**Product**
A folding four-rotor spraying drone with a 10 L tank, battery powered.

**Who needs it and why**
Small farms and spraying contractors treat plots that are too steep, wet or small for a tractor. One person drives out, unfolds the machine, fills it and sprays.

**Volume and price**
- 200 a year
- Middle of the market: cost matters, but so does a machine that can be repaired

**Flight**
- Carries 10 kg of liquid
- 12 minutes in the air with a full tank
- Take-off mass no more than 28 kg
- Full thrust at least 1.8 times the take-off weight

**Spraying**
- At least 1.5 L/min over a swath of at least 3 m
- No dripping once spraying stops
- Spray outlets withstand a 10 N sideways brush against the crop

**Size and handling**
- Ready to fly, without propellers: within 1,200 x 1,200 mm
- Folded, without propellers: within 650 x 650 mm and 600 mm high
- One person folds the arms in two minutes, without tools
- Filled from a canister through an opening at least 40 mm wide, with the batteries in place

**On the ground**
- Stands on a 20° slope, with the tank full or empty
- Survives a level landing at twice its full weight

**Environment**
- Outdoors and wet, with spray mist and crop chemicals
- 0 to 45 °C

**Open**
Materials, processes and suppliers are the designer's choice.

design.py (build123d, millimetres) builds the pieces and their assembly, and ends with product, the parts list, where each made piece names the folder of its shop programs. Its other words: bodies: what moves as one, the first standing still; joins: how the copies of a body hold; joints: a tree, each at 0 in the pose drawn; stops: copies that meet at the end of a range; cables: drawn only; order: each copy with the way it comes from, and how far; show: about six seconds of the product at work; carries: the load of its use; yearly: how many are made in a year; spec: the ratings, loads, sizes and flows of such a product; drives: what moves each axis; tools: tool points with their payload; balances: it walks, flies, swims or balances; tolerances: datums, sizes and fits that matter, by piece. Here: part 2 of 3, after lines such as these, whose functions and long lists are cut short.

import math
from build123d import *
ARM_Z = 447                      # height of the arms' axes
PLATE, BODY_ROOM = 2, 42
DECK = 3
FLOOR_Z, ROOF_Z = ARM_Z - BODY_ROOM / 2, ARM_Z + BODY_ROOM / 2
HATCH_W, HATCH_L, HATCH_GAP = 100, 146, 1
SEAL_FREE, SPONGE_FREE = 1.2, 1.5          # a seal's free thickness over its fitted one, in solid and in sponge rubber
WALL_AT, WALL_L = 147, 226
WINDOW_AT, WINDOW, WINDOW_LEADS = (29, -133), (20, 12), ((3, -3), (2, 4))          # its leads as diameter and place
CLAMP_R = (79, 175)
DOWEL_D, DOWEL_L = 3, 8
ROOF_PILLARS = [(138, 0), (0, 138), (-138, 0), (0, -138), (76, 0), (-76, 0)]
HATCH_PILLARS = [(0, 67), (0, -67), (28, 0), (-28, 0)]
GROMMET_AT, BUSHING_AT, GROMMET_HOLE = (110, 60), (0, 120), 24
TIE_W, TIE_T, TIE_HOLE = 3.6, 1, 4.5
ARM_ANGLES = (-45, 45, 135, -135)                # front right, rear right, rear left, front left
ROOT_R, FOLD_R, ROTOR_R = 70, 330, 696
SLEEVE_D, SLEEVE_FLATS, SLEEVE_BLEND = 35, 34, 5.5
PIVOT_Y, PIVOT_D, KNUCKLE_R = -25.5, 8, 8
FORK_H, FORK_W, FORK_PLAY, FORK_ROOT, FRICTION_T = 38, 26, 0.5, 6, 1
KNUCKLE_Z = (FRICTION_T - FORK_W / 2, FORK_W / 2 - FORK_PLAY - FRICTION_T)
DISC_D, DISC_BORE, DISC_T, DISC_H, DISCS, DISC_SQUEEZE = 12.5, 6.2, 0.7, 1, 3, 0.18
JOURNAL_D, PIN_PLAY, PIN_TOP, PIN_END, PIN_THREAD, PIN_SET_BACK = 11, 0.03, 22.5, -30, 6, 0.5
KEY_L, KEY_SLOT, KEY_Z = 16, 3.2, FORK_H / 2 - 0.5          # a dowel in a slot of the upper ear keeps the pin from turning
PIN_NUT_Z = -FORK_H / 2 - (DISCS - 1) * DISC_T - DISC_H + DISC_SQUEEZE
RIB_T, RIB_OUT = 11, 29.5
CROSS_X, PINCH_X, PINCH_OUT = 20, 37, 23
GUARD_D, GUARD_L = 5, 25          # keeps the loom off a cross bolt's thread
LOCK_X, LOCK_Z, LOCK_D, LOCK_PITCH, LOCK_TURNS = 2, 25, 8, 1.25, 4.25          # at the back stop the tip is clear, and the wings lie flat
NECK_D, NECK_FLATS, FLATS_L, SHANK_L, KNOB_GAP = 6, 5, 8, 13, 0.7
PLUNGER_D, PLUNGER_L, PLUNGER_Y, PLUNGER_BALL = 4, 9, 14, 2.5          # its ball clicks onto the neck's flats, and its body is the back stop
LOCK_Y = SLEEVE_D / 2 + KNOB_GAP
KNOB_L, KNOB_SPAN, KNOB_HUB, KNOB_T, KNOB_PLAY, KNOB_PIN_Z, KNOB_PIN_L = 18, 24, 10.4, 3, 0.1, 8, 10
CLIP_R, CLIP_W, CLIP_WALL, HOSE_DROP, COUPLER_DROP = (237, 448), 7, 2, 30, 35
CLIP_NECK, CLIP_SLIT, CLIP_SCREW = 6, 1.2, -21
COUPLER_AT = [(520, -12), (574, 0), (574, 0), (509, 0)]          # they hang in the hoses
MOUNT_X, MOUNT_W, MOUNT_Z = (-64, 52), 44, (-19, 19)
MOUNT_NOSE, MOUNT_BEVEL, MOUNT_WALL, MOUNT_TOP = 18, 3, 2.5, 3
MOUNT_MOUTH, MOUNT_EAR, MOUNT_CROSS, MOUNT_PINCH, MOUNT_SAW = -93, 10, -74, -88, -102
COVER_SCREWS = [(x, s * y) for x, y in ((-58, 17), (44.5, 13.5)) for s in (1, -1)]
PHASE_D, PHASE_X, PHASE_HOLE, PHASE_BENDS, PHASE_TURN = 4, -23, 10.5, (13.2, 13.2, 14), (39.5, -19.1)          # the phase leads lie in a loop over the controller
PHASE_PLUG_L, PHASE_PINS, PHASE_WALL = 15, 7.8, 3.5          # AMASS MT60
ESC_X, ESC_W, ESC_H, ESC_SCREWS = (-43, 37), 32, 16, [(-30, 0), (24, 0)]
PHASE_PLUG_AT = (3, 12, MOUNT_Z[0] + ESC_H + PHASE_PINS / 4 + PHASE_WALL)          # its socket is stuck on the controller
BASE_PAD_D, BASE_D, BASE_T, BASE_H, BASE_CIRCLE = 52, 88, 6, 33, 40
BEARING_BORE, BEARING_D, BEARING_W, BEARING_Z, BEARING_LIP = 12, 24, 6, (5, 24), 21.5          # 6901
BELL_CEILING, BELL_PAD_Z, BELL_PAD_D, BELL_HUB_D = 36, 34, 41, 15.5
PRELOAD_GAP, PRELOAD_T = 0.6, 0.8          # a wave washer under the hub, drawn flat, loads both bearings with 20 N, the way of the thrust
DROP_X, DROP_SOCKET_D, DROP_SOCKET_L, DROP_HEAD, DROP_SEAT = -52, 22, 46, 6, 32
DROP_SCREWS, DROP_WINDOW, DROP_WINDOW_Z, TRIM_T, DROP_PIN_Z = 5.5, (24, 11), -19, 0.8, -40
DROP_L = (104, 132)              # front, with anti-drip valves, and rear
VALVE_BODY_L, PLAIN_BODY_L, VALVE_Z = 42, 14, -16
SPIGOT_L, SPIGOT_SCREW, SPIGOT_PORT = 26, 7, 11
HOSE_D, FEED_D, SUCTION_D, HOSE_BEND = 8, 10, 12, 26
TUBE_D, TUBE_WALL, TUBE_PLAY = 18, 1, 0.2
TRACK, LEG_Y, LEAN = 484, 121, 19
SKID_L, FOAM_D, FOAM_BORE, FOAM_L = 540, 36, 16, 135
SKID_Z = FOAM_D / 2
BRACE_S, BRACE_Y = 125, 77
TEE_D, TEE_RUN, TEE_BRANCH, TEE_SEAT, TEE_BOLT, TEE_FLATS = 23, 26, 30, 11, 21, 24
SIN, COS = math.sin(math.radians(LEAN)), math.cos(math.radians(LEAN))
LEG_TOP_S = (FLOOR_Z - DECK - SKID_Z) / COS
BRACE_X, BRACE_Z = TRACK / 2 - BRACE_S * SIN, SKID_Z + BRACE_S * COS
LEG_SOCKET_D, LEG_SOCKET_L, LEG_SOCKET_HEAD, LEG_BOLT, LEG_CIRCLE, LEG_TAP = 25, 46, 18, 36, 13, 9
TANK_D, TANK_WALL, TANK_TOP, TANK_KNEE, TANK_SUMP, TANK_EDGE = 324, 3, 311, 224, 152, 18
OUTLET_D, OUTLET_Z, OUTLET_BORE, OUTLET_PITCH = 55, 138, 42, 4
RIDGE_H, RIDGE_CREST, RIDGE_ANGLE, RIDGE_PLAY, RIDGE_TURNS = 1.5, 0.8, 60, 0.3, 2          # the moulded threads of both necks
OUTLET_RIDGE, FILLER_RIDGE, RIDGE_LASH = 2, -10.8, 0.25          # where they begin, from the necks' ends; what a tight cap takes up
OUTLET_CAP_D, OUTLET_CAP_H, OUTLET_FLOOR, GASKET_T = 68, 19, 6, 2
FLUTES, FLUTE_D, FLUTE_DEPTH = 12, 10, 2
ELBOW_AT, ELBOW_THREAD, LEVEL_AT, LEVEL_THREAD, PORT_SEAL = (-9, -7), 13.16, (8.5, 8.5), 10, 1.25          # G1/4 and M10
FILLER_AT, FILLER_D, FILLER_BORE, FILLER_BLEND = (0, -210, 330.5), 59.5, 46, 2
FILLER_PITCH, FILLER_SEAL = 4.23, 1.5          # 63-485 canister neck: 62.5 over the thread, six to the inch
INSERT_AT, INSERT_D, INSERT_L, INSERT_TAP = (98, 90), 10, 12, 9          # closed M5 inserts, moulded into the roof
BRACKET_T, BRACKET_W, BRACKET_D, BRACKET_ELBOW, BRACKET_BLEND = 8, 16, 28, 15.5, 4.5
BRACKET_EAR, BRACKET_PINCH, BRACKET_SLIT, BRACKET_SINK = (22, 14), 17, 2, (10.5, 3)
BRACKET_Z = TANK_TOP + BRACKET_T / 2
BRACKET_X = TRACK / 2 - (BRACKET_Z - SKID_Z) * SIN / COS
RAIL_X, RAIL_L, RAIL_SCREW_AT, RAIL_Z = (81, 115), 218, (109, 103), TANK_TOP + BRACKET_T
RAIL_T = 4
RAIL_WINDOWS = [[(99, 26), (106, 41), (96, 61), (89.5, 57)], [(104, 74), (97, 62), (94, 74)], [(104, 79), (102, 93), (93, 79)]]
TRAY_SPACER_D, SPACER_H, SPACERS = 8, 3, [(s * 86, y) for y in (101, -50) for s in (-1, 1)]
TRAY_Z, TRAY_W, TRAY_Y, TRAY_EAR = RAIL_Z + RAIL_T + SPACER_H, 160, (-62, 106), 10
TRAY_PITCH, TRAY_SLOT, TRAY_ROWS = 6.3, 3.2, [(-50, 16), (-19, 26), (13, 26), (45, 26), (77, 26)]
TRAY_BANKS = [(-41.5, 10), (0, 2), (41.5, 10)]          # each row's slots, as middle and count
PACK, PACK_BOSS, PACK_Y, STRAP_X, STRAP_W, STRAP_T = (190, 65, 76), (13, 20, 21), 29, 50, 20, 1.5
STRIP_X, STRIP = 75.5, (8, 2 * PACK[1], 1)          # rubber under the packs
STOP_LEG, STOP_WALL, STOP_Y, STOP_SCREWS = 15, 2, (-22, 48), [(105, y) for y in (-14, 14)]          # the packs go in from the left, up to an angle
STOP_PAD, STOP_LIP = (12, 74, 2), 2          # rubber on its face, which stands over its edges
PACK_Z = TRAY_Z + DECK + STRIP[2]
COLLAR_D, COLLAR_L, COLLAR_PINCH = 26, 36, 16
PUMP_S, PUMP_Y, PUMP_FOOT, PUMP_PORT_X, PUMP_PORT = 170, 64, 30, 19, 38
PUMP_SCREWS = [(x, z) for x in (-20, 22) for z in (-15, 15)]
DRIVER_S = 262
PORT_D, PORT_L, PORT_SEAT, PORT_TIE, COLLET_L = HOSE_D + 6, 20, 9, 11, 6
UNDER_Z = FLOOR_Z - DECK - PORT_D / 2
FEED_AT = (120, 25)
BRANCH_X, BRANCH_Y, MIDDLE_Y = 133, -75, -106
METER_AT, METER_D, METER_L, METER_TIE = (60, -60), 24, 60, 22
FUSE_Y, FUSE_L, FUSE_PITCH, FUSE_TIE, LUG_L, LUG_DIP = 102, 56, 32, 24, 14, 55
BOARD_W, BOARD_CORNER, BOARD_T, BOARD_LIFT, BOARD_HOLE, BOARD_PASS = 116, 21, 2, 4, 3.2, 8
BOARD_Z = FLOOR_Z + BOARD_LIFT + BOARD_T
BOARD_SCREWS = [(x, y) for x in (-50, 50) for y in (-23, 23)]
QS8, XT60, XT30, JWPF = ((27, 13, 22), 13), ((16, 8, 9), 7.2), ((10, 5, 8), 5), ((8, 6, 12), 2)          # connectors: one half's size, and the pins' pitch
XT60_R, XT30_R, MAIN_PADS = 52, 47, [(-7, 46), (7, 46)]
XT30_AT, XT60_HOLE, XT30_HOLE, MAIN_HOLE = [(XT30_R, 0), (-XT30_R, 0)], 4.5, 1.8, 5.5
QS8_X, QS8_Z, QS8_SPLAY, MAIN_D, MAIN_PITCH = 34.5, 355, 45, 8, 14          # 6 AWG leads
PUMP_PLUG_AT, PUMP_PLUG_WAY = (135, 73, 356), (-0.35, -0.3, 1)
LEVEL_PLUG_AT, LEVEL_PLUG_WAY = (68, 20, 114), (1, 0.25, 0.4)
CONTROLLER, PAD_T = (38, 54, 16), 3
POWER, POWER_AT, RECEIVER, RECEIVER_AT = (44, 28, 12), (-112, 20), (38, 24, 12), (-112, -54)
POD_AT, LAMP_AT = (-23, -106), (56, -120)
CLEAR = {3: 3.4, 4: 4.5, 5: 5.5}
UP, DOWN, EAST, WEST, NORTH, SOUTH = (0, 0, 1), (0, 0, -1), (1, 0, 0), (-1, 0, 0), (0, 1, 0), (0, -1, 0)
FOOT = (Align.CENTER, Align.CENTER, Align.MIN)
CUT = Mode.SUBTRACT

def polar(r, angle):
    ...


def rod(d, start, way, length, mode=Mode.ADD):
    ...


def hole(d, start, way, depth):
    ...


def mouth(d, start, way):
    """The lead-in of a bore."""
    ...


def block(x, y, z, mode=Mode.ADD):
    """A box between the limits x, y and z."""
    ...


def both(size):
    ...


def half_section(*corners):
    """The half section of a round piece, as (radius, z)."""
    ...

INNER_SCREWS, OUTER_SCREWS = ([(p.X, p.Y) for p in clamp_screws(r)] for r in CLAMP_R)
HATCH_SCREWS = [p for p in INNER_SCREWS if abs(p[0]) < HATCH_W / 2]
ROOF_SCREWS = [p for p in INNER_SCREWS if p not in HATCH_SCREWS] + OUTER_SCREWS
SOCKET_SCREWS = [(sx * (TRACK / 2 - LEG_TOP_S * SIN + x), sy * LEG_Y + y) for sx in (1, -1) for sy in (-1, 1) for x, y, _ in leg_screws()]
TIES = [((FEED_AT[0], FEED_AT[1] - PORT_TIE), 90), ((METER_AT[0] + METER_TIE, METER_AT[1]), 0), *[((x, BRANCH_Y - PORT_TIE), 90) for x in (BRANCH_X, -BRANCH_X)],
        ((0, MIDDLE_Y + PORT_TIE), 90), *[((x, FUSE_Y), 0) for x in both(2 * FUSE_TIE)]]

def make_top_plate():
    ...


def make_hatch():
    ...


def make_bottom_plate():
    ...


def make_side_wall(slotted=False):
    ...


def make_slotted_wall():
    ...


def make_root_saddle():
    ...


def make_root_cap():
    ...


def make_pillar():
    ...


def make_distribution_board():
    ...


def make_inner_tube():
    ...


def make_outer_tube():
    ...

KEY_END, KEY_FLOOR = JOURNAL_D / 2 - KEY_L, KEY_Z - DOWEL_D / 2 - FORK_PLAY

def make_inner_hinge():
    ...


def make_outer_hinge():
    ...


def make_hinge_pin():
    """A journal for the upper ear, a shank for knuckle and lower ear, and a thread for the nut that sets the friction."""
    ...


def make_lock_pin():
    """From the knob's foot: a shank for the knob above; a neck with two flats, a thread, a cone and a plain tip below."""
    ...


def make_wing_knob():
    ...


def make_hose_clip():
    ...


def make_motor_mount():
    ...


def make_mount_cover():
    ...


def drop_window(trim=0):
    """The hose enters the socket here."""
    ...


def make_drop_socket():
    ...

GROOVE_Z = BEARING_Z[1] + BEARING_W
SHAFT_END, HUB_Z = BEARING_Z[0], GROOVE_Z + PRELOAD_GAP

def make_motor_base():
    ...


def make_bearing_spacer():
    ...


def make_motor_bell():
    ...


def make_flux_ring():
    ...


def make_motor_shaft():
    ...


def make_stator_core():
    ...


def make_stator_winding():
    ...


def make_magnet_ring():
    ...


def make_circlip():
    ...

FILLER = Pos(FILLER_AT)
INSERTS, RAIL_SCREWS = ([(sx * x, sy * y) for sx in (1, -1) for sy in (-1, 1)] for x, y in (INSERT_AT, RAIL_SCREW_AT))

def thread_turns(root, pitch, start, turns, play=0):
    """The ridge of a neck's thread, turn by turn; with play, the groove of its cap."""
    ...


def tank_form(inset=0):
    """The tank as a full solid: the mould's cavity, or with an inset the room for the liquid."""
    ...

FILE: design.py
def make_tank():
    with BuildPart() as tank:
        add(tank_form())
        add(tank_form(TANK_WALL), mode=CUT)
        hole(OUTLET_BORE, (0, 0, OUTLET_Z), UP, 2 * TANK_WALL)
        hole(FILLER_BORE, FILLER_AT, DOWN, 2 * TANK_WALL)
    return tank.part


OUTLET_CAP_Z = OUTLET_Z - GASKET_T - OUTLET_FLOOR
OUTLET_CORE, OUTLET_RELIEF_D, OUTLET_RELIEF = OUTLET_D + 2 * RIDGE_PLAY, OUTLET_D + 2 * RIDGE_H + 1, 1.5 * OUTLET_PITCH
OUTLET_GROOVE = OUTLET_FLOOR + GASKET_T + OUTLET_RIDGE - RIDGE_LASH


def make_outlet_cap():
    r, core, relief, floor = OUTLET_CAP_D / 2, OUTLET_CORE / 2, OUTLET_RELIEF_D / 2, OUTLET_FLOOR
    with BuildPart() as cap:
        revolve(half_section((0, 0), (r - 3, 0), (r, 3), (r, OUTLET_CAP_H), (core + 1, OUTLET_CAP_H), (core, OUTLET_CAP_H - 1),
                             (core, floor + OUTLET_RELIEF), (relief, floor + OUTLET_RELIEF), (relief, floor), (0, floor)), Axis.Z)
        for groove in thread_turns(OUTLET_D, OUTLET_PITCH, OUTLET_GROOVE, RIDGE_TURNS + 1, RIDGE_PLAY):
            add(groove, mode=CUT)
        with PolarLocations(r + FLUTE_D / 2 - FLUTE_DEPTH, FLUTES):
            Cylinder(FLUTE_D / 2, OUTLET_CAP_H, align=FOOT, mode=CUT)
        hole(ELBOW_THREAD, (*ELBOW_AT, 0), UP, floor)
        hole(LEVEL_THREAD, (*LEVEL_AT, 0), UP, floor)
    return cap.part


def make_tank_rail():
    with BuildPart() as rail:
        with BuildSketch():
            with Locations((sum(RAIL_X) / 2, 0)):
                RectangleRounded(RAIL_X[1] - RAIL_X[0], RAIL_L, 3)
            for corners in RAIL_WINDOWS:
                for s in (1, -1):
                    with BuildSketch(mode=CUT) as window:
                        Polygon(*[(x, s * y) for x, y in corners], align=None)
                        fillet(window.vertices(), 1.6)
            with Locations(*RAIL_SCREWS[:2]):
                Circle(CLEAR[4] / 2, mode=CUT)
            with Locations(*SPACERS[1::2], *STOP_SCREWS):
                Circle(CLEAR[3] / 2, mode=CUT)
        extrude(amount=RAIL_T)
    return rail.part


STRAP_SLOTS = [(x, PACK_Y + y) for x in both(2 * STRAP_X) for y in both(2 * PACK[1] + TRAY_SLOT)]


def make_battery_tray():
    with BuildPart() as tray:
        with BuildSketch() as outline:
            with Locations((0, sum(TRAY_Y) / 2)):
                Rectangle(TRAY_W, TRAY_Y[1] - TRAY_Y[0])
            for x, y in SPACERS[1::2]:
                with Locations((0, y)):
                    SlotCenterToCenter(2 * x, TRAY_EAR)
            fillet([v for v in outline.vertices() if abs(abs(v.X) - TRAY_W / 2) < 0.01 and v.Y < TRAY_Y[1] - 1], 2)
            for y, length in TRAY_ROWS:
                for x, count in TRAY_BANKS:
                    with Locations((x, y)), GridLocations(TRAY_PITCH, 0, count, 1):
                        SlotOverall(length, TRAY_SLOT, rotation=90, mode=CUT)
            with Locations(*STRAP_SLOTS):
                SlotCenterToCenter(STRAP_W + 2, TRAY_SLOT, mode=CUT)
            with Locations(*SPACERS):
                Circle(CLEAR[3] / 2, mode=CUT)
        extrude(amount=DECK)
    return tray.part


def make_tray_spacer():
    with BuildPart() as spacer:
        rod(TRAY_SPACER_D, (0, 0, 0), UP, SPACER_H)
        hole(CLEAR[3], (0, 0, 0), UP, SPACER_H)
    return spacer.part


STOP_FACE = PACK[0] / 2 + STOP_PAD[2]


def make_pack_stop():
    with BuildPart() as stop:
        block((0, STOP_LEG), STOP_Y, (0, STOP_WALL))
        block((0, STOP_WALL), STOP_Y, (0, STOP_LEG))
        for x, y in STOP_SCREWS:
            hole(CLEAR[3], (x - STOP_FACE, y, 0), UP, STOP_WALL)
    return stop.part


def bracket_point(at, hand):
    """A point of the tank's roof, from the leg's axis."""
    return at[0] - BRACKET_X, hand * (LEG_Y - at[1])


def bracket_outline(hand):
    """A collar with an ear outward, and an arm that turns in over the tank."""
    eye = bracket_point(INSERT_AT, hand)
    with BuildSketch() as outline:
        Circle(BRACKET_D / 2)
        Rectangle(*BRACKET_EAR, align=(Align.MIN, Align.CENTER))
        SlotCenterPoint(((eye[0] - BRACKET_ELBOW) / 2, eye[1] / 2), eye, BRACKET_W)
        fillet([v for v in outline.vertices() if abs(math.hypot(v.X, v.Y) - BRACKET_D / 2) < 0.01], BRACKET_BLEND)
    return outline.sketch


UP_THE_LEG = Vector(-SIN, 0, COS)


def tank_bracket(hand):
    """The tank hangs under it on a sunk screw; the rail lies on top, on a screw of its own."""
    top = BRACKET_T / 2
    with BuildPart() as bracket:
        extrude(bracket_outline(hand), top, both=True)
        hole(TUBE_D, UP_THE_LEG * -BRACKET_D, UP_THE_LEG, 2 * BRACKET_D)
        block((0, BRACKET_D), both(BRACKET_SLIT), both(BRACKET_T), CUT)
        hole(CLEAR[4], (BRACKET_PINCH, 0, 0), (0, -hand, 0), BRACKET_D)
        hole(4, (BRACKET_PINCH, 0, 0), (0, hand, 0), BRACKET_D)
        with Locations((*bracket_point(INSERT_AT, hand), top)):
            CounterBoreHole(CLEAR[5] / 2, BRACKET_SINK[0] / 2, BRACKET_SINK[1])
        with Locations((*bracket_point(RAIL_SCREW_AT, hand), top)):
            Hole(2)
    return bracket.part


def make_tank_bracket_a():
    return tank_bracket(1)


def make_tank_bracket_b():
    with BuildPart() as bracket:
        add(tank_bracket(1))
        mirror(about=Plane.XZ, mode=Mode.REPLACE)
    return bracket.part


PUMP_BACK, PUMP_PLATE = PUMP_Y + PUMP_FOOT - LEG_Y, 5


def make_pump_bracket():
    with BuildPart() as bracket:
        Cylinder(COLLAR_D / 2, COLLAR_L)
        block((0, COLLAR_PINCH + 4.5), both(10), both(12))          # ears for the pinch screw
        block(both(12), (PUMP_BACK, 0), both(COLLAR_L))
        with BuildSketch(Plane.XZ.offset(-PUMP_BACK)):
            with Locations((1, 0)):
                RectangleRounded(54, 42, 5)
            with Locations(*PUMP_SCREWS):
                Circle(CLEAR[4] / 2, mode=CUT)
        extrude(amount=-PUMP_PLATE)
        hole(TUBE_D, (0, 0, -COLLAR_L), UP, 2 * COLLAR_L)
        block((0, COLLAR_D), both(1.5), both(2 * COLLAR_L), CUT)
        hole(CLEAR[3], (COLLAR_PINCH, -6, 0), NORTH, 12)
        for s in (1, -1):
            mouth(TUBE_D, (0, 0, s * COLLAR_L / 2), (0, 0, -s))
    return bracket.part


# ---------------------------------------------------------------- bought parts

def cap_screw(d, length):
    """ISO 4762."""
    head = {3: 5.5, 4: 7, 5: 8.5}[d]
    with BuildPart() as screw:
        revolve(half_section((0, -length), (0.38 * d, -length), (d / 2, 0.12 * d - length), (d / 2, 0), (head / 2, 0), (head / 2, 0.9 * d), (0.45 * head, d), (0, d)), Axis.Z)
        with BuildSketch(Plane.XY.offset(d)):
            RegularPolygon(0.4 * d, 6, major_radius=False)
        extrude(amount=-0.55 * d, mode=CUT)
    return screw.part


def button_screw(d, length):
    """ISO 7380."""
    head, high = 0.95 * d, 0.55 * d
    with BuildPart() as screw:
        revolve(half_section((0, -length), (0.38 * d, -length), (d / 2, 0.12 * d - length), (d / 2, 0), (head, 0), (head, 0.15 * high), (0.8 * head, 0.62 * high), (0.42 * head, high), (0, high)), Axis.Z)
        with BuildSketch(Plane.XY.offset(high)):
            RegularPolygon(0.31 * d, 6, major_radius=False)
        extrude(amount=-0.35 * d, mode=CUT)
    return screw.part


def lock_nut(d):
    """ISO 10511."""
    flats, body, high = {3: (5.5, 2.4, 4), 6: (10, 5.2, 7)}[d]
    with BuildPart() as nut:
        with BuildSketch():
            RegularPolygon(flats / 2, 6, major_radius=False)
        extrude(amount=body)
        with Locations((0, 0, body)):
            Cone(0.47 * flats, 0.4 * flats, high - body, align=FOOT)
        hole(d, (0, 0, 0), UP, high)
    return nut.part


def ring(outside, bore, high, edge=0):
    """A washer, spacer, gasket or bearing ring."""
    with BuildPart() as part:
        rod(outside, (0, 0, 0), UP, high)
        hole(bore, (0, 0, 0), UP, high)
        if edge:
            chamfer(part.edges().filter_by(GeomType.CIRCLE), edge)
    return part.part


def case(size, radius=2):
    """A module in a plain case."""
    with BuildPart() as part:
        with BuildSketch():
            RectangleRounded(size[0], size[1], radius)
        extrude(amount=size[2])
    return part.part


def dowel(length):
    """ISO 2338."""
    with BuildPart() as pin:
        rod(DOWEL_D, (0, 0, 0), UP, length)
        chamfer(pin.edges().filter_by(GeomType.CIRCLE), 0.3)
    return pin.part


def make_eye_bolt():
    with BuildPart() as bolt:
        rod(3, (0, 0, 0), DOWN, 16)
        rod(7, (0, 0, 0), UP, 3)
        rod(3.5, (0, 0, 0), UP, 9)
        with Locations((0, 0, 14)):
            Torus(5.5, 1.3, rotation=(90, 0, 0))
    return bolt.part


def grommet(bore, *spots):
    r = GROMMET_HOLE / 2
    with BuildPart() as part:
        revolve(half_section((0, -1.5), (r + 1.5, -1.5), (r + 1.5, 0), (r, 0), (r, DECK), (r + 0.8, DECK), (r, DECK + 1.5), (0, DECK + 1.5)), Axis.Z)
        for x in spots:
            hole(bore, (x, 0, -DECK), UP, 3 * DECK)
    return part.part


def make_window_grommet():
    with BuildPart() as part:
        for lip, z, high in ((0, 0, DECK), (1.2, -1, 1), (1.2, DECK, 1)):
            with BuildSketch(Plane.XY.offset(z)):
                RectangleRounded(*[size + 2 * lip for size in WINDOW], 2 + lip)
            extrude(amount=high)
        for d, x in WINDOW_LEADS:
            hole(d, (x, 0, -DECK), UP, 3 * DECK)
    return part.part


def make_lead_grommet():
    """Its skirt reaches through the mount's top."""
    r, lip, bore = PHASE_HOLE / 2, 0.7, 1.1 * PHASE_D
    with BuildPart() as part:
        revolve(half_section((bore, -MOUNT_TOP), (r + lip, -MOUNT_TOP), (r + lip, 0), (r, 0), (r, BASE_T), (r + lip, BASE_T), (r, BASE_T + lip), (bore, BASE_T + lip)), Axis.Z)
    return part.part


def make_hatch_seal():
    """At its free thickness."""
    free = HATCH_GAP * SPONGE_FREE
    with BuildPart() as seal:
        with BuildSketch():
            RectangleRounded(HATCH_W + 2 * free, HATCH_L + 2 * free, 2 + free)
            RectangleRounded(HATCH_W, HATCH_L, 2, mode=CUT)
        extrude(amount=DECK)
    return seal.part


def make_disc_spring():
    """At its free height."""
    with BuildPart() as spring:
        revolve(half_section((DISC_BORE / 2, 0), (DISC_D / 2, DISC_H - DISC_T), (DISC_D / 2, DISC_H), (DISC_BORE / 2, DISC_T)), Axis.Z)
    return spring.part


def make_ball_plunger():
    """From its ball's tip, as the neck holds it pressed in."""
    r, nose = PLUNGER_D / 2, 0.2
    with BuildPart() as plunger:
        revolve(half_section((0, nose), (r - 0.3, nose), (r, nose + 0.3), (r, nose + PLUNGER_L), (0, nose + PLUNGER_L)), Axis.Z)
        Sphere(PLUNGER_BALL / 2, align=FOOT)
        with BuildSketch(Plane.XY.offset(nose + PLUNGER_L)):
            RegularPolygon(1, 6, major_radius=False)
        extrude(amount=-2, mode=CUT)
    return plunger.part


def make_window_trim():
    with BuildPart() as trim:
        extrude(drop_window(), DROP_SOCKET_D, dir=WEST)
        extrude(drop_window(TRIM_T), DROP_SOCKET_D, dir=WEST, mode=CUT)
        rod(DROP_SOCKET_D + TRIM_T, (0, 0, 0), DOWN, DROP_SOCKET_L, Mode.INTERSECT)
        hole(TUBE_D - 2 * TUBE_WALL - TRIM_T, (0, 0, 0), DOWN, DROP_SOCKET_L)
    return trim.part


def make_battery_pack():
    with BuildPart() as pack:
        add(case(PACK, 5))
        block((0, PACK[0] / 2 + PACK_BOSS[0]), both(PACK_BOSS[1]), (0, PACK_BOSS[2]))          # the leads leave here
    return pack.part


def make_main_fuse():
    with BuildPart() as fuse:
        rod(PORT_D, (-FUSE_L / 2, 0, 0), EAST, FUSE_L)
        chamfer(fuse.edges().filter_by(GeomType.CIRCLE), 2)
        for x in both(FUSE_PITCH):
            rod(MAIN_D + 3, (x, 0, 0), NORTH, LUG_L)
    return fuse.part


def make_tank_insert():
    # without its knurl and its groove
    with BuildPart() as insert:
        rod(INSERT_D, (0, 0, 0), DOWN, INSERT_L)
        hole(5, (0, 0, 0), DOWN, INSERT_TAP)
    return insert.part


def make_speed_controller():
    with BuildPart() as controller:
        block(ESC_X, both(ESC_W), (0, ESC_H))
        fillet(controller.edges().filter_by(Axis.Z), 3)
        with Locations((-6, 0, ESC_H)), GridLocations(0, 4, 1, 7):
            Box(62, 2, 8, mode=CUT)
        for x, y in ESC_SCREWS:
            hole(3, (x, y, 0), UP, 6)
    return controller.part


def nozzle_body(length, valve):
    """From the drop tube's end: a spigot with a push-in port above, the cap's seat below."""
    spigot = TUBE_D / 2 - TUBE_WALL - 0.15
    with BuildPart() as body:
        revolve(half_section((0, SPIGOT_L), (spigot - 0.5, SPIGOT_L), (spigot, SPIGOT_L - 1), (spigot, 0), (11, 0), (11, -3), (8.5, -3), (8.5, -length), (0, -length)), Axis.Z)
        if valve:
            rod(16, (-10, 0, VALVE_Z), EAST, 20)
            rod(21, (10, 0, VALVE_Z), EAST, 12)
            hole(15, (17, 0, VALVE_Z), EAST, 5)          # the diaphragm's chamber, between inlet and outlet
            hole(3.5, (0, 0, VALVE_Z + 2.4), UP, SPIGOT_L - VALVE_Z)
            hole(3, (0, 0, VALVE_Z + 4.5), EAST, 18)
            hole(3, (0, 0, VALVE_Z - 2.5), EAST, 18)
            hole(3.5, (0, 0, VALVE_Z - 0.5), DOWN, length)
        else:
            hole(3.5, (0, 0, SPIGOT_L), DOWN, SPIGOT_L + length)
        hole(HOSE_D + 0.2, (0, 0, SPIGOT_L), DOWN, SPIGOT_PORT)
        hole(3, (-2.5, 0, SPIGOT_SCREW), WEST, TUBE_D)
        hole(11, (0, 0, -length), UP, 16)
    return body.part


def make_valve_cap():
    with BuildPart() as cap:
        revolve(half_section((10.5, 0), (12.5, 0), (12.5, 13), (11, 14.5), (7.5, 14.5), (7.5, 25), (6, 27), (0, 27), (0, 10), (10.5, 10)), Axis.Z)
        with PolarLocations(12.5, 6):
            Box(3.5, 3, 13, align=FOOT)
    return cap.part


def make_nozzle_strainer():
    with BuildPart() as strainer:
        revolve(half_section((3, -1), (7.5, -1), (7.5, 0), (4.5, 0), (4.5, 14), (0, 14), (0, 13), (3, 13)), Axis.Z)
        with Locations((0, 0, 7)), PolarLocations(4, 4):
            Box(4, 2, 9, mode=CUT)
    return strainer.part


def make_check_strainer():
    # The rear nozzles' anti-drip valve: under the screen a seat, on which a sprung ball shuts below 0.35 bar
    # Ball and spring are left out of their chamber
    with BuildPart() as strainer:
        revolve(half_section((1.5, -1), (7.5, -1), (7.5, 0), (4.5, 0), (4.5, 14), (0, 14), (0, 13), (3, 13), (3, 8), (1.2, 8), (1.2, 7), (2.5, 6), (2.5, 0), (1.5, 0)), Axis.Z)
        with Locations((0, 0, 10.5)), PolarLocations(4, 4):
            Box(4, 3, 4, mode=CUT)
    return strainer.part


def make_nozzle_tip():
    with BuildPart() as tip:
        revolve(half_section((2, 0), (7.5, 0), (7.5, -2), (5, -2), (5, -12), (3.5, -14), (0, -14), (0, -13), (1, -12.7), (2, -11)), Axis.Z)
        block(both(0.8), both(12), (-14, -12.5), CUT)          # the slot that forms the flat fan
    return tip.part


def make_nozzle_cap():
    with BuildPart() as cap:
        revolve(half_section((8.5, 7), (13.5, 7), (14.5, -4), (12.5, -11), (8, -15), (5.1, -15), (5.1, -5), (8.5, -5)), Axis.Z)
        with Locations((0, 0, -3)), PolarLocations(14, 6, 30):
            Box(3.5, 3, 10, align=FOOT)
        for s in (1, -1):          # wings for the quarter turn
            with BuildSketch(Plane.XZ):
                Polygon((s * 9, 3), (s * 17, 3), (s * 17, -13), (s * 13, -19), (s * 7, -19), (s * 7, -8), (s * 9, -6), align=None)
            extrude(amount=1.4, both=True)
    return cap.part


def push_in(*ports):
    """The body of a push-in fitting: its ports as (direction, hose)."""
    with BuildPart() as fitting:
        Box(11, 11, 11)
        fillet(fitting.edges(), 3)
        for way, hose in ports:
            rod(10, (0, 0, 0), way, 8)
            rod(hose + 6, Vector(way) * 8, way, PORT_L - 8 - COLLET_L)
        Box(6.5, 6.5, 6.5, mode=CUT)
        for way, hose in ports:
            hole(6, (0, 0, 0), way, PORT_L)
            hole(hose + 0.2, Vector(way) * PORT_SEAT, way, PORT_L)
    return fitting.part


PORT_THREAD, ELBOW_Z, ELBOW_SEAT, ELBOW_L = 13, -16, 11, 30


def make_outlet_elbow():
    """From its seal: G1/4 above, and a body that swivels, with a push-in port toward x."""
    port = SUCTION_D + 6
    with BuildPart() as elbow:
        rod(ELBOW_THREAD, (0, 0, 0), UP, PORT_THREAD)
        with BuildSketch():
            RegularPolygon(8.5, 6, major_radius=False)
        extrude(amount=-5)
        rod(15, (0, 0, 0), DOWN, port / 2 + 0.5 - ELBOW_Z)
        rod(port, (0, 0, ELBOW_Z), EAST, ELBOW_L - COLLET_L)
        hole(8, (0, 0, ELBOW_Z - 5), UP, 40)
        hole(7.5, (0, 0, ELBOW_Z), EAST, ELBOW_L)
        hole(SUCTION_D + 0.2, (ELBOW_SEAT, 0, ELBOW_Z), EAST, ELBOW_L)
    return elbow.part


def make_suction_strainer():
    with BuildPart() as strainer:
        revolve(half_section((ELBOW_THREAD / 2, 0), (9, 0), (9, 30), (0, 30), (0, 28), (7.5, 28), (7.5, 6), (ELBOW_THREAD / 2, 6)), Axis.Z)
        with Locations((0, 0, 17)), PolarLocations(8, 8):
            Box(4, 3, 19, mode=CUT)
    return strainer.part


def make_level_switch():
    with BuildPart() as switch:
        rod(LEVEL_THREAD, (0, 0, 0), UP, PORT_THREAD)
        rod(8, (0, 0, 0), UP, 26)
        with BuildSketch():
            RegularPolygon(7, 6, major_radius=False)
        extrude(amount=-4)
        rod(8, (0, 0, 0), DOWN, 9)
    return switch.part


def make_switch_nut():
    with BuildPart() as nut:
        with BuildSketch():
            RegularPolygon(7, 6, major_radius=False)
            Circle(LEVEL_THREAD / 2, mode=CUT)
        extrude(amount=5)
    return nut.part


def hose_clamp(hose):
    """A one-ear clamp, crimped."""
    with BuildPart() as clamp:
        rod(hose + 1.2, (0, 0, 0), UP, 6)
        block((0, hose / 2 + 3), both(4), (0, 6))
        hole(hose, (0, 0, 0), UP, 6)
    return clamp.part


def make_filler_cap():
    with BuildPart() as cap:
        core = FILLER_D / 2 + RIDGE_PLAY
        revolve(half_section((0.75, FILLER_SEAL), (core, FILLER_SEAL), (core, -12.5), (34.5, -12.5), (34.5, 2.5), (32.5, 4.5), (12, 4.5), (11, 3), (0.75, 3)), Axis.Z)
        for groove in thread_turns(FILLER_D, FILLER_PITCH, FILLER_RIDGE + RIDGE_LASH - FILLER_PITCH * 7 / 8, RIDGE_TURNS + 1, RIDGE_PLAY):
            add(Rot(0, 0, 45) * groove, mode=CUT)
        with Locations((0, 0, -12.5)), PolarLocations(34.5, 24):
            Box(2, 2.5, 14.5, align=FOOT)
    return cap.part


def make_pump_body():
    with BuildPart() as pump:
        block((-4, 30), both(44), both(44))
        fillet(pump.edges().filter_by(Axis.X), 7)
        block((11, 12), both(46), both(46), CUT)          # the seam of the diaphragm
        block((11, 12), both(38), both(38))
        rod(38, (-22, 0, 0), EAST, 18)
        rod(30, (-26, 0, 0), EAST, 4)
        block((30, 46), both(30), (-9, 19))          # pressure switch
        rod(4, (46, 0, 5), EAST, 4)
        block((-25, 27), (PUMP_FOOT - 7, PUMP_FOOT), both(40))
        block((-20, 10), (14, PUMP_FOOT), both(24))
        with Locations(Plane.YZ.offset(30)), GridLocations(34, 31, 2, 2):
            Cylinder(2.75, 2.5, align=FOOT)
        with Locations(Plane.XZ.offset(22)):          # on the head's front: a panel, two valve covers and seven screws
            with Locations((4, 0)):
                Box(9, 18, 1, align=FOOT)
            with Locations((21, 7.5), (21, -7.5)):
                Cylinder(5, 1.5, align=FOOT)
            with Locations((21, 0), *[(x, z) for x in (-1, 14.5, 27.5) for z in (-13, 13)]):
                Cylinder(1.75, 1.5, align=FOOT)
        for way, hose in ((UP, FEED_D), (DOWN, SUCTION_D)):
            rod(15, (PUMP_PORT_X, 0, 0), way, 27)
            rod(hose, (PUMP_PORT_X, 0, 0), way, PUMP_PORT)
        hole(6.5, (PUMP_PORT_X, 0, -PUMP_PORT), UP, 2 * PUMP_PORT)
        for x, z in PUMP_SCREWS:
            hole(4, (x, PUMP_FOOT, z), SOUTH, 7)
        rod(5, (-26, 0, 0), WEST, 18)
    return pump.part


def make_pump_rotor():
    with BuildPart() as rotor:
        revolve(half_section((15.5, 22.5), (21, 22.5), (21, 47), (19, 49), (0, 49), (0, 44.1), (2.53, 44.1), (2.53, 26.1), (15.5, 26.1)), Axis.Z)
    return rotor.part


def cable_tie(d, reach):
    """Round something of diameter d, and a flat face that far from its axis."""
    with BuildPart() as tie:
        with BuildSketch() as loop:
            Circle(d / 2)
            Rectangle(d, reach, align=(Align.CENTER, Align.MAX))
            fillet(loop.vertices().group_by(Axis.Y)[0], 2)
            held = loop.sketch_local
            offset(amount=TIE_T)
            add(held, mode=CUT)
        extrude(amount=TIE_W / 2, both=True)
    return tie.part


def make_flow_meter():
    with BuildPart() as meter:
        rod(METER_D, (0, 0, -PORT_D / 2), UP, PORT_D)
        rod(10, (-METER_L / 2, 0, 0), EAST, METER_L)
        hole(6, (-METER_L / 2, 0, 0), EAST, METER_L)
        for way in (Vector(EAST), Vector(WEST)):
            rod(PORT_D, way * METER_L / 2, -way, 16)
            hole(HOSE_D + 0.2, way * METER_L / 2, -way, PORT_L - PORT_SEAT)
            hole(6, way * METER_L / 2, -way, METER_L / 2)
    return meter.part


STRAP_H = PACK_Z + PACK[2] - TRAY_Z


def make_strap():
    with BuildPart() as strap:
        with BuildSketch(Plane.YZ):
            RectangleRounded(2 * (PACK[1] + STRAP_T), STRAP_H + 2 * STRAP_T, STRAP_T)
            Rectangle(2 * PACK[1], STRAP_H, mode=CUT)
        extrude(amount=STRAP_W / 2, both=True)
    return strap.part


def xt_half(size, pins, socket):
    """One half of a two-pole connector, mated at z = 0. Two cut corners at the minus pin key it."""
    w, t, h = size
    with BuildPart() as half:
        with BuildSketch() as outline:
            Rectangle(w, t)
            chamfer(outline.vertices().group_by(Axis.X)[0], t / 4)
        extrude(amount=-h if socket else h)
        for x in both(pins):
            rod(pins / 2, (x, 0, 0), DOWN, 0.7 * h, CUT if socket else Mode.ADD)
    return half.part


def phase_half(socket):
    """One half of the three-pole connector, mated at z = 0. One flattened corner keys it."""
    with BuildPart() as half:
        with BuildSketch():
            RegularPolygon(PHASE_PINS / 2, 3)
            offset(amount=PHASE_WALL)
            split(bisect_by=Plane.YZ.offset(PHASE_PINS / 2 + PHASE_WALL - 0.5), keep=Keep.BOTTOM)
        extrude(amount=-PHASE_PLUG_L if socket else PHASE_PLUG_L)
        for angle in (0, 120, 240):
            rod(PHASE_D, (*polar(PHASE_PINS / 2, angle), 0), DOWN, 7, CUT if socket else Mode.ADD)
    return half.part


def make_flight_controller():
    with BuildPart() as controller:
        add(case(CONTROLLER, 3))
        for s in (1, -1):          # rows of sockets in both ends
            block(both(CONTROLLER[0] - 8), (s * CONTROLLER[1] / 2, s * (CONTROLLER[1] / 2 - 1)), (4, 12), CUT)
    return controller.part


def pod_outline(inset):
    with BuildSketch() as outline:
        corners = [polar(37, a) for a in (-90, 30, 150)]
        with BuildLine():
            for a, b in zip(corners, corners[1:] + corners[:1]):
                SagittaArc(a, b, -7)
        make_face()
        fillet(outline.vertices(), 9)
        if inset:
            offset(amount=-inset)
    return outline.sketch


def make_pod_base():
    with BuildPart() as base:
        loft([pod_outline(6), Pos(0, 0, 7) * pod_outline(0)])
    return base.part


def make_pod_dome():
    with BuildPart() as dome:
        loft([Pos(0, 0, z) * pod_outline(inset) for z, inset in ((7, 0), (10.5, 2), (13, 7))])
        rod(12, (0, 0, 12), UP, 2.5)          # the safety switch's button
    return dome.part


# ---------------------------------------------------------------- where each copy stands

def aimed(at, way):
    """A place whose z points along way."""
    return Location(Plane(at, z_dir=way))


def each(frames, *spots):
    return [frame * spot for frame in frames for spot in spots]


def collets(*ways):
    return [aimed(Vector(way) * (PORT_L - COLLET_L), way) for way in ways]


def level(points, z, way=UP):
    return [aimed((x, y, z), way) for x, y in points]


ARMS = [Pos(0, 0, ARM_Z) * Rot(0, 0, a) for a in ARM_ANGLES]
FOLDS = each(ARMS, Pos(FOLD_R, 0, 0))
PIVOTS = each(FOLDS, Pos(0, PIVOT_Y, 0))
LOCKS = each(FOLDS, Location(Plane((LOCK_X, LOCK_Y, LOCK_Z), x_dir=UP, z_dir=NORTH)))
MOUNTS = each(ARMS, Pos(ROTOR_R, 0, 0))
MOTORS = each(MOUNTS, Pos(0, 0, MOUNT_Z[1]))
COVERS = each(MOUNTS, Pos(0, 0, MOUNT_Z[0] - PLATE))
DROPS = each(COVERS, Pos(DROP_X, 0, 0))
FRONT, REAR = (0, 3), (1, 2)
# The nozzles stand square to the flight path, the front pair with their valves inward
NOZZLES = [drop * Pos(0, 0, -DROP_SEAT - DROP_L[i in REAR]) * Rot(0, 0, (180 if i < 2 else 0) - ARM_ANGLES[i]) for i, drop in enumerate(DROPS)]
TIPS = [nozzle * Pos(0, 0, -(PLAIN_BODY_L if i in REAR else VALVE_BODY_L)) * Rot(0, 0, 90) for i, nozzle in enumerate(NOZZLES)]
COUPLERS = [arm * Pos(*at, -COUPLER_DROP) for arm, at in zip(ARMS, COUPLER_AT)]
SIDES = [Rot(0, 0, 0), Rot(0, 0, 180)]
LEGS = each(SIDES, *[Pos(TRACK / 2, y, SKID_Z) * Rot(0, -LEAN, 0) for y in both(2 * LEG_Y)])
SKIDS = each(SIDES, Pos(TRACK / 2, 0, SKID_Z) * Rot(0, -LEAN, 0) * Location(Plane((0, 0, 0), x_dir=NORTH, z_dir=EAST)))
FOOT_TEES = each(SKIDS, *[Pos(y, 0, 0) for y in both(2 * LEG_Y)])
LEG_TEES = [leg * Location(Plane((0, 0, BRACE_S), x_dir=(DOWN, UP)[i % 2], z_dir=EAST)) for i, leg in enumerate(LEGS)]
BRACE_TEES = each(SIDES, *[Pos(BRACE_X, y, BRACE_Z) * Rot(0, 0, 90) for y in both(2 * BRACE_Y)])
TEES = BRACE_TEES + LEG_TEES + FOOT_TEES
LEG_SOCKETS = each(LEGS, Pos(0, 0, LEG_TOP_S))
BRACKETS = each(SIDES, *[Pos(BRACKET_X, y, BRACKET_Z) for y in both(2 * LEG_Y)])
PUMP_BRACKET = LEGS[1] * Pos(0, 0, PUMP_S)
PUMP = PUMP_BRACKET * Pos(0, PUMP_Y - LEG_Y, 0)
DRIVER = LEGS[1] * Pos(0, 0, DRIVER_S)
BRANCHES = [Pos(x, y, UNDER_Z) * Rot(0, 0, turn) for x, y, turn in ((BRANCH_X, BRANCH_Y, 0), (-BRANCH_X, BRANCH_Y, 180), (0, MIDDLE_Y, -90))]

FEED, METER, FUSE = Pos(*FEED_AT, UNDER_Z), Pos(*METER_AT, UNDER_Z), Pos(0, FUSE_Y, UNDER_Z) * Rot(-LUG_DIP, 0, 0)
ELBOW, SWITCH = (Pos(*at, OUTLET_CAP_Z - PORT_SEAL) for at in (ELBOW_AT, LEVEL_AT))
PACKS = [Pos(0, PACK_Y + y, PACK_Z) * side for y, side in zip(both(-PACK[1]), SIDES)]
PUMP_PLUG = Location(Plane(PUMP_PLUG_AT, x_dir=Vector(PUMP_PLUG_WAY).cross(Vector(1, 1, 0)), z_dir=PUMP_PLUG_WAY))
LEVEL_PLUG = aimed(LEVEL_PLUG_AT, LEVEL_PLUG_WAY)
PHASE_PLUGS = each(MOUNTS, Location(Plane(PHASE_PLUG_AT, x_dir=UP, z_dir=EAST)))
INNER_CLIPS, OUTER_CLIPS = (each(ARMS, Location(Plane.YZ.offset(r - CLIP_W / 2))) for r in CLIP_R)
CLIP_HEAD, CLIP_NUT = (Location(Plane((s * CLIP_NECK / 2, CLIP_SCREW, CLIP_W / 2), x_dir=UP, z_dir=(s, 0, 0))) for s in (-1, 1))
XT60S = [Rot(0, 0, a) * Pos(XT60_R, 0, BOARD_Z + XT60[0][2]) * Rot(0, 0, 90) for a in ARM_ANGLES]
XT30S = [Pos(*at, BOARD_Z + XT30[0][2]) * Rot(0, 0, 90) for at in XT30_AT]
QS8S = [Pos(s * QS8_X, BUSHING_AT[1], QS8_Z) * Rot(0, -s * QS8_SPLAY, 0) for s in (1, -1)]
WALLS = [Rot(0, 0, a) * Location(Plane((0, PLATE / 2 - WALL_AT, ARM_Z), x_dir=EAST, z_dir=SOUTH)) for a in (0, -90, 90, 180)]
CLAMPS = each(ARMS, *[Location(Plane.YZ.offset(r)) for r in CLAMP_R])
ROOF_TOP, FLOOR_UNDER, HALF_SLEEVE = ROOF_Z + DECK, FLOOR_Z - DECK, SLEEVE_FLATS / 2

places = {
    "Bottom plate": [Pos(0, 0, FLOOR_UNDER)],
    "Top plate": [Pos(0, 0, ROOF_Z)],
    "Hatch": [Pos(0, 0, ROOF_Z)], "Hatch seal": [Pos(0, 0, ROOF_Z)],
    "Window grommet": [Pos(*WINDOW_AT, ROOF_Z)],
    "Slotted wall": WALLS[:2],
    "Side wall": WALLS[2:],
    "Root saddle": CLAMPS,
    "Root cap": CLAMPS,
    "Root dowel": each(ARMS, Pos(CLAMP_R[0], 0, -BODY_ROOM / 2)),
    "Pillar": level(ROOF_PILLARS + HATCH_PILLARS, FLOOR_Z),
    "Floor screw": level(INNER_SCREWS + OUTER_SCREWS + ROOF_PILLARS + HATCH_PILLARS, FLOOR_UNDER, DOWN),
    "Clamp screw": level(ROOF_SCREWS + HATCH_SCREWS, ROOF_TOP),
    "Roof screw": level(ROOF_PILLARS + HATCH_PILLARS, ROOF_TOP),
    "Grommet": [Pos(*GROMMET_AT, FLOOR_UNDER)],
    "Lead bushing": [Pos(*BUSHING_AT, FLOOR_UNDER)],
    "Main fuse": [FUSE],
    "Floor tie": [Location(Plane((*at, UNDER_Z), x_dir=(*polar(1, turn - 90), 0), z_dir=(*polar(1, turn), 0))) for at, turn in TIES],
    "Distribution board": [Pos(0, 0, BOARD_Z - BOARD_T)],
    "Board spacer": level(BOARD_SCREWS, FLOOR_Z),
    "Board screw": level(BOARD_SCREWS, FLOOR_UNDER, DOWN),
    "Board nut": level(BOARD_SCREWS, BOARD_Z),
    "XT60 socket": XT60S, "XT60 plug": XT60S, "XT30 socket": XT30S, "XT30 plug": XT30S, "Battery socket": QS8S, "Battery plug": QS8S,
    "Pump socket": [PUMP_PLUG * Rot(180, 0, 0)], "Pump plug": [PUMP_PLUG * Rot(180, 0, 0)],
    "Switch socket": [LEVEL_PLUG], "Switch plug": [LEVEL_PLUG],
    "Controller pad": [Pos(0, 0, BOARD_Z)],
    "Flight controller": [Pos(0, 0, BOARD_Z + PAD_T)],
    "Power module": [Pos(*POWER_AT, FLOOR_Z)],
    "Receiver": [Pos(*RECEIVER_AT, FLOOR_Z)],
    "Antenna pod base": [Pos(*POD_AT, ROOF_TOP)],
    "Antenna pod dome": [Pos(*POD_AT, ROOF_TOP)],
    "Status lamp": [Pos(*LAMP_AT, ROOF_TOP) * Rot(0, 0, 30)],
    "Inner tube": ARMS, "Outer tube": ARMS, "Inner hinge": FOLDS, "Outer hinge": FOLDS,
    "Hinge pin": PIVOTS,
    "Hinge key": each(PIVOTS, aimed((KEY_END, 0, KEY_Z), EAST)),
    "Friction washer": each(PIVOTS, Pos(0, 0, -FORK_W / 2), Pos(0, 0, KNUCKLE_Z[1])),
    "Disc spring": each(PIVOTS, *[Pos(0, 0, -FORK_H / 2 - DISC_H - k * DISC_T) for k in range(DISCS)]),
    "Hinge nut": each(PIVOTS, aimed((0, 0, PIN_NUT_Z), DOWN)),
    "Lock pin": LOCKS, "Wing knob": LOCKS,
    "Knob pin": each(LOCKS, aimed((0, -KNOB_PIN_L / 2, KNOB_PIN_Z), NORTH)),
    "Lock plunger": each(FOLDS, aimed((LOCK_X - NECK_D / 2, PLUNGER_Y, LOCK_Z), WEST)),
    "Inner cross bolt": each(FOLDS, Pos(-CROSS_X, 0, HALF_SLEEVE)),
    "Inner cross nut": each(FOLDS, aimed((-CROSS_X, 0, -HALF_SLEEVE), DOWN)),
    "Inner wire guard": each(FOLDS, Pos(-CROSS_X, 0, -GUARD_L / 2)),
    "Inner pinch screw": each(FOLDS, Pos(-PINCH_X, -PINCH_OUT, RIB_T / 2)),
    "Outer cross bolt": each(FOLDS, Pos(CROSS_X, 0, HALF_SLEEVE)),
    "Outer cross nut": each(FOLDS, aimed((CROSS_X, 0, -HALF_SLEEVE), DOWN)),
    "Outer wire guard": each(FOLDS, Pos(CROSS_X, 0, -GUARD_L / 2)),
    "Outer pinch screw": each(FOLDS, Pos(PINCH_X, -PINCH_OUT, RIB_T / 2)),
    "Inner hose clip": INNER_CLIPS, "Inner clip screw": each(INNER_CLIPS, CLIP_HEAD), "Inner clip nut": each(INNER_CLIPS, CLIP_NUT),
    "Outer hose clip": OUTER_CLIPS, "Outer clip screw": each(OUTER_CLIPS, CLIP_HEAD), "Outer clip nut": each(OUTER_CLIPS, CLIP_NUT),
    "Hose coupler": COUPLERS,
    "Coupler collet": each(COUPLERS, *collets(EAST, WEST)),
    "Motor mount": MOUNTS,
    "Mount cross bolt": each(MOUNTS, aimed((MOUNT_CROSS, -HALF_SLEEVE, 0), SOUTH)),
    "Mount cross nut": each(MOUNTS, aimed((MOUNT_CROSS, HALF_SLEEVE, 0), NORTH)),
    "Mount pinch screw": each(MOUNTS, aimed((MOUNT_PINCH, -RIB_T / 2, -PINCH_OUT), SOUTH)),
    "Mount cover": COVERS,
    "Cover screw": each(COVERS, *level(COVER_SCREWS, 0, DOWN)),
    "Speed controller": each(COVERS, Pos(0, 0, PLATE)),
    "Controller screw": each(COVERS, *level(ESC_SCREWS, 0, DOWN)),
    "Phase socket": PHASE_PLUGS, "Phase plug": PHASE_PLUGS,
    "Lead grommet": each(MOTORS, Pos(PHASE_X, 0, 0)),
    "Motor base": MOTORS, "Stator core": MOTORS, "Stator winding": MOTORS,
    "Motor bell": MOTORS, "Flux ring": MOTORS, "Magnet ring": MOTORS, "Motor shaft": MOTORS,
    "Thread-locked motor screw": each(MOTORS, *level([polar(BASE_CIRCLE / 2, a) for a in ARM_ANGLES], -MOUNT_TOP, DOWN)),
    "Bearing outer ring": each(MOTORS, *[Pos(0, 0, z) for z in BEARING_Z]),
    "Bearing inner ring": each(MOTORS, *[Pos(0, 0, z) for z in BEARING_Z]),
    "Bearing spacer": each(MOTORS, Pos(0, 0, BEARING_Z[0] + BEARING_W)),
    "Circlip": each(MOTORS, Pos(0, 0, GROOVE_Z)),
    "Preload washer": each(MOTORS, Pos(0, 0, GROOVE_Z - (PRELOAD_T - PRELOAD_GAP) / 2)),
    "Thrust washer": each(MOTORS, aimed((0, 0, SHAFT_END), DOWN)),
    "Shaft screw": each(MOTORS, aimed((0, 0, SHAFT_END - 1.2), DOWN)),
    "Drop socket": DROPS, "Window trim": DROPS,
    "Drop screw": each(DROPS, *[Pos(0, y, PLATE) for y in both(2 * DROP_SCREWS)]),
    "Drop tube screw": each(DROPS, aimed((-DROP_SOCKET_D / 2, 0, DROP_PIN_Z), WEST)),
    "Front drop tube": each([NOZZLES[i] for i in FRONT], Pos(0, 0, DROP_L[0]) * Rot(0, 90, 0)),
    "Rear drop tube": each([NOZZLES[i] for i in REAR], Pos(0, 0, DROP_L[1]) * Rot(0, 90, 0)),
    "Nozzle screw": each(NOZZLES, aimed((-TUBE_D / 2, 0, SPIGOT_SCREW), WEST)),
    "Valve nozzle body": [NOZZLES[i] for i in FRONT],
    "Anti-drip cap": each([NOZZLES[i] for i in FRONT], aimed((12, 0, VALVE_Z), EAST)),
    "Plain nozzle body": [NOZZLES[i] for i in REAR],
    "Nozzle strainer": [TIPS[i] for i in FRONT],
    "Check strainer": [TIPS[i] for i in REAR],
    "Nozzle gasket": each(TIPS, Pos(0, 0, -3)),
    "Nozzle tip": each(TIPS, Pos(0, 0, -3)),
    "Nozzle cap": TIPS,
    "Leg": each(LEGS, Location(Plane((0, 0, 0), x_dir=UP, z_dir=EAST))),
    "Leg socket": LEG_SOCKETS,
    "Socket screw": level(SOCKET_SCREWS, FLOOR_Z),
    "Socket bolt": each(LEG_SOCKETS, aimed((LEG_SOCKET_D / 2, 0, -LEG_BOLT), EAST)),
    "Socket nut": each(LEG_SOCKETS, aimed((-LEG_SOCKET_D / 2, 0, -LEG_BOLT), WEST)),
    "Skid": SKIDS,
    "Skid sleeve": each(SKIDS, *[aimed((s * (SKID_L / 2 - FOAM_L), 0, 0), (s, 0, 0)) for s in (-1, 1)]),
    "Side brace": each(SIDES, Pos(BRACE_X, 0, BRACE_Z) * Rot(0, 0, 90)),
    "Cross brace": [Pos(0, y, BRACE_Z) for y in both(2 * BRACE_Y)],
    "Tee": TEES,
    "Tee bolt": each(TEES, *level([(0, 0), (0, TEE_BOLT)], TEE_FLATS / 2)),
    "Tee nut": each(TEES, *level([(0, 0), (0, TEE_BOLT)], -TEE_FLATS / 2, DOWN)),
    "Tank": [Pos(0, 0, 0)],
    "Filler cap": [FILLER], "Filler seal": [FILLER],
    "Outlet cap": [Pos(0, 0, OUTLET_CAP_Z)],
    "Outlet gasket": [Pos(0, 0, OUTLET_Z - GASKET_T)],
    "Outlet elbow": [ELBOW], "Elbow seal": [ELBOW], "Outlet collet": [ELBOW * aimed((ELBOW_L - COLLET_L, 0, ELBOW_Z), EAST)],
    "Suction strainer": [Pos(*ELBOW_AT, OUTLET_CAP_Z + OUTLET_FLOOR)],
    "Level switch": [SWITCH], "Switch seal": [SWITCH],
    "Switch nut": [Pos(*LEVEL_AT, OUTLET_CAP_Z + OUTLET_FLOOR)],
    "Suction clamp": [PUMP * Pos(PUMP_PORT_X, 0, 2 - PUMP_PORT)],
    "Feed clamp": [PUMP * Pos(PUMP_PORT_X, 0, PUMP_PORT - 8)],
    "Tank insert": level(INSERTS, TANK_TOP),
    "Tank screw": level(INSERTS, RAIL_Z - BRACKET_SINK[1]),
    "Tank bracket A": BRACKETS[0::2],
    "Tank bracket B": BRACKETS[1::2],
    "Bracket screw": [bracket * aimed((BRACKET_PINCH, s * BRACKET_EAR[1] / 2, 0), (0, s, 0)) for bracket, s in zip(BRACKETS, (-1, 1, -1, 1))],
    "Tank rail": [Pos(0, 0, RAIL_Z), Pos(0, 0, RAIL_Z + RAIL_T) * Rot(0, 180, 0)],
    "Rail screw": level(RAIL_SCREWS, RAIL_Z + RAIL_T),
    "Tray spacer": level(SPACERS, RAIL_Z + RAIL_T),
    "Battery tray": [Pos(0, 0, TRAY_Z)],
    "Eye bolt": [Pos(*SPACERS[0], TRAY_Z + DECK)],
    "Tray screw": level(SPACERS[1:], TRAY_Z + DECK),
    "Rail nut": level(SPACERS + STOP_SCREWS, RAIL_Z, DOWN),
    "Pack stop": [Pos(STOP_FACE, 0, RAIL_Z + RAIL_T)],
    "Stop pad": [Location(Plane((STOP_FACE, sum(STOP_Y) / 2, RAIL_Z + RAIL_T + STOP_LEG + STOP_LIP - STOP_PAD[0] / 2), x_dir=UP, z_dir=WEST))],
    "Stop screw": level(STOP_SCREWS, RAIL_Z + RAIL_T + STOP_WALL),
    "Grip strip": [Pos(x, PACK_Y, TRAY_Z + DECK) for x in both(2 * STRIP_X)],
    "Battery pack": PACKS,
    "Battery strap": [Pos(x, PACK_Y, TRAY_Z + STRAP_H / 2) for x in both(2 * STRAP_X)],
    "Collar screw": [PUMP_BRACKET * aimed((COLLAR_PINCH, 5, 0), NORTH)],
    "Collar nut": [PUMP_BRACKET * aimed((COLLAR_PINCH, -5, 0), SOUTH)],
    "Pump bracket": [PUMP_BRACKET],
    "Pump body": [PUMP],
    "Pump rotor": [PUMP * aimed((0, 0, 0), WEST)],
    "Pump screw": each([PUMP], *[aimed((x, PUMP_FOOT + PUMP_PLATE, z), NORTH) for x, z in PUMP_SCREWS]),
    "Pump driver": [DRIVER * Pos(0, -TUBE_D * 0.75, -20)],
    "Cable tie": [DRIVER],
    "Flow meter": [METER],
    "Feed elbow": [FEED], "Feed collet": each([FEED], *collets(DOWN)), "Elbow collet": each([FEED], *collets(SOUTH)),
    "Hose tee": BRANCHES, "Tee collet": each(BRANCHES, *collets(NORTH, SOUTH, WEST)),
}


def copies(name, part):
    return [place * part for place in places[name]]


if __name__ == "__main__":
    m3_nut, hose_clip, collet = lock_nut(3), make_hose_clip(), ring(PORT_D, HOSE_D + 0.2, COLLET_L, 0.5)
    assembly = Compound(children=[
        *copies("Bottom plate", make_bottom_plate()),  # Bottom plate
        *copies("Top plate", make_top_plate()),  # Top plate
        *copies("Hatch", make_hatch()),  # Hatch
        *copies("Hatch seal", make_hatch_seal()),  # Hatch seal
        *copies("Window grommet", make_window_grommet()),  # Window grommet
        *copies("Slotted wall", make_slotted_wall()),  # Slotted wall
        *copies("Side wall", make_side_wall()),  # Side wall
        *copies("Root saddle", make_root_saddle()),  # Root saddle
        *copies("Root cap", make_root_cap()),  # Root cap
        *copies("Root dowel", dowel(DOWEL_L)),  # Root dowel
        *copies("Pillar", make_pillar()),  # Pillar
        *copies("Floor screw", button_screw(3, 10)),  # Floor screw
        *copies("Clamp screw", cap_screw(3, 35)),  # Clamp screw
        *copies("Roof screw", cap_screw(3, 10)),  # Roof screw
        *copies("Grommet", grommet(GROMMET_HOLE - 4, 0)),  # Grommet
        *copies("Lead bushing", grommet(MAIN_D, *both(MAIN_PITCH))),  # Lead bushing
        *copies("Main fuse", make_main_fuse()),  # Main fuse
        *copies("Floor tie", cable_tie(PORT_D, PORT_D / 2 + DECK)),  # Floor tie
        *copies("Distribution board", make_distribution_board()),  # Distribution board
        *copies("Board spacer", ring(6, 3.2, BOARD_LIFT)),  # Board spacer
        *copies("Board screw", button_screw(3, 16)),  # Board screw
        *copies("Board nut", m3_nut),  # Board nut
        *copies("XT60 socket", xt_half(*XT60, True)),  # XT60 socket
        *copies("XT60 plug", xt_half(*XT60, False)),  # XT60 plug
        *copies("XT30 socket", xt_half(*XT30, True)),  # XT30 socket
        *copies("XT30 plug", xt_half(*XT30, False)),  # XT30 plug
        *copies("Battery socket", xt_half(*QS8, True)),  # Battery socket
        *copies("Battery plug", xt_half(*QS8, False)),  # Battery plug
        *copies("Pump socket", xt_half(*XT30, True)),  # Pump socket
        *copies("Pump plug", xt_half(*XT30, False)),  # Pump plug
        *copies("Switch socket", xt_half(*JWPF, True)),  # Switch socket
        *copies("Switch plug", xt_half(*JWPF, False)),  # Switch plug
        *copies("Controller pad", case((*CONTROLLER[:2], PAD_T), 3)),  # Controller pad
        *copies("Flight controller", make_flight_controller()),  # Flight controller
        *copies("Power module", case(POWER)),  # Power module
        *copies("Receiver", case(RECEIVER)),  # Receiver
        *copies("Antenna pod base", make_pod_base()),  # Antenna pod base
        *copies("Antenna pod dome", make_pod_dome()),  # Antenna pod dome
        *copies("Status lamp", case((22, 22, 6))),  # Status lamp
        *copies("Inner tube", make_inner_tube()),  # Inner tube
        *copies("Outer tube", make_outer_tube()),  # Outer tube
        *copies("Inner hinge", make_inner_hinge()),  # Inner hinge
        *copies("Outer hinge", make_outer_hinge()),  # Outer hinge
        *copies("Hinge pin", make_hinge_pin()),  # Hinge pin
        *copies("Hinge key", dowel(KEY_L)),  # Hinge key
        *copies("Friction washer", ring(2 * KNUCKLE_R, PIVOT_D + 0.2, FRICTION_T)),  # Friction washer
        *copies("Disc spring", make_disc_spring()),  # Disc spring
        *copies("Hinge nut", lock_nut(PIN_THREAD)),  # Hinge nut
        *copies("Lock pin", make_lock_pin()),  # Lock pin
        *copies("Knob pin", ring(DOWEL_D + 0.1, 1.8, KNOB_PIN_L, 0.2)),  # Knob pin
        *copies("Lock plunger", make_ball_plunger()),  # Lock plunger
        *copies("Wing knob", make_wing_knob()),  # Wing knob
        *copies("Inner cross bolt", cap_screw(3, 40)),  # Inner cross bolt
        *copies("Inner cross nut", m3_nut),  # Inner cross nut
        *copies("Inner wire guard", ring(GUARD_D, 3.2, GUARD_L)),  # Inner wire guard
        *copies("Inner pinch screw", cap_screw(3, 12)),  # Inner pinch screw
        *copies("Outer cross bolt", cap_screw(3, 40)),  # Outer cross bolt
        *copies("Outer cross nut", m3_nut),  # Outer cross nut
        *copies("Outer wire guard", ring(GUARD_D, 3.2, GUARD_L)),  # Outer wire guard
        *copies("Outer pinch screw", cap_screw(3, 12)),  # Outer pinch screw
        *copies("Inner hose clip", hose_clip),  # Inner hose clip
        *copies("Inner clip screw", button_screw(3, 12)),  # Inner clip screw
        *copies("Inner clip nut", m3_nut),  # Inner clip nut
        *copies("Outer hose clip", hose_clip),  # Outer hose clip
        *copies("Outer clip screw", button_screw(3, 12)),  # Outer clip screw
        *copies("Outer clip nut", m3_nut),  # Outer clip nut
        *copies("Hose coupler", push_in((EAST, HOSE_D), (WEST, HOSE_D))),  # Hose coupler
        *copies("Coupler collet", collet),  # Coupler collet
        *copies("Motor mount", make_motor_mount()),  # Motor mount
        *copies("Mount cross bolt", cap_screw(3, 40)),  # Mount cross bolt
        *copies("Mount cross nut", m3_nut),  # Mount cross nut
        *copies("Mount pinch screw", cap_screw(3, 12)),  # Mount pinch screw
        *copies("Mount cover", make_mount_cover()),  # Mount cover
        *copies("Cover screw", cap_screw(3, 8)),  # Cover screw
        *copies("Speed controller", make_speed_controller()),  # Speed controller
        *copies("Controller screw", button_screw(3, 6)),  # Controller screw
        *copies("Phase socket", phase_half(True)),  # Phase socket
        *copies("Phase plug", phase_half(False)),  # Phase plug
        *copies("Lead grommet", make_lead_grommet()),  # Lead grommet
        *copies("Motor base", make_motor_base()),  # Motor base
        *copies("Stator core", make_stator_core()),  # Stator core
        *copies("Stator winding", make_stator_winding()),  # Stator winding
        *copies("Motor bell", make_motor_bell()),  # Motor bell
        *copies("Flux ring", make_flux_ring()),  # Flux ring
        *copies("Magnet ring", make_magnet_ring()),  # Magnet ring
        *copies("Motor shaft", make_motor_shaft()),  # Motor shaft
        *copies("Thread-locked motor screw", button_screw(4, 10)),  # Thread-locked motor screw
        *copies("Bearing outer ring", ring(BEARING_D, 16, BEARING_W, 0.3)),  # Bearing outer ring
        *copies("Bearing inner ring", ring(15.8, BEARING_BORE, BEARING_W, 0.3)),  # Bearing inner ring
        *copies("Bearing spacer", make_bearing_spacer()),  # Bearing spacer
        *copies("Circlip", make_circlip()),  # Circlip
        *copies("Preload washer", ring(BELL_HUB_D - 0.1, BEARING_BORE + 0.2, PRELOAD_T)),  # Preload washer
        *copies("Thrust washer", ring(15, 5.3, 1.2)),  # Thrust washer
        *copies("Shaft screw", button_screw(5, 10)),  # Shaft screw
        *copies("Drop socket", make_drop_socket()),  # Drop socket
        *copies("Window trim", make_window_trim()),  # Window trim
        *copies("Drop screw", button_screw(3, 8)),  # Drop screw
        *copies("Drop tube screw", button_screw(3, 5)),  # Drop tube screw
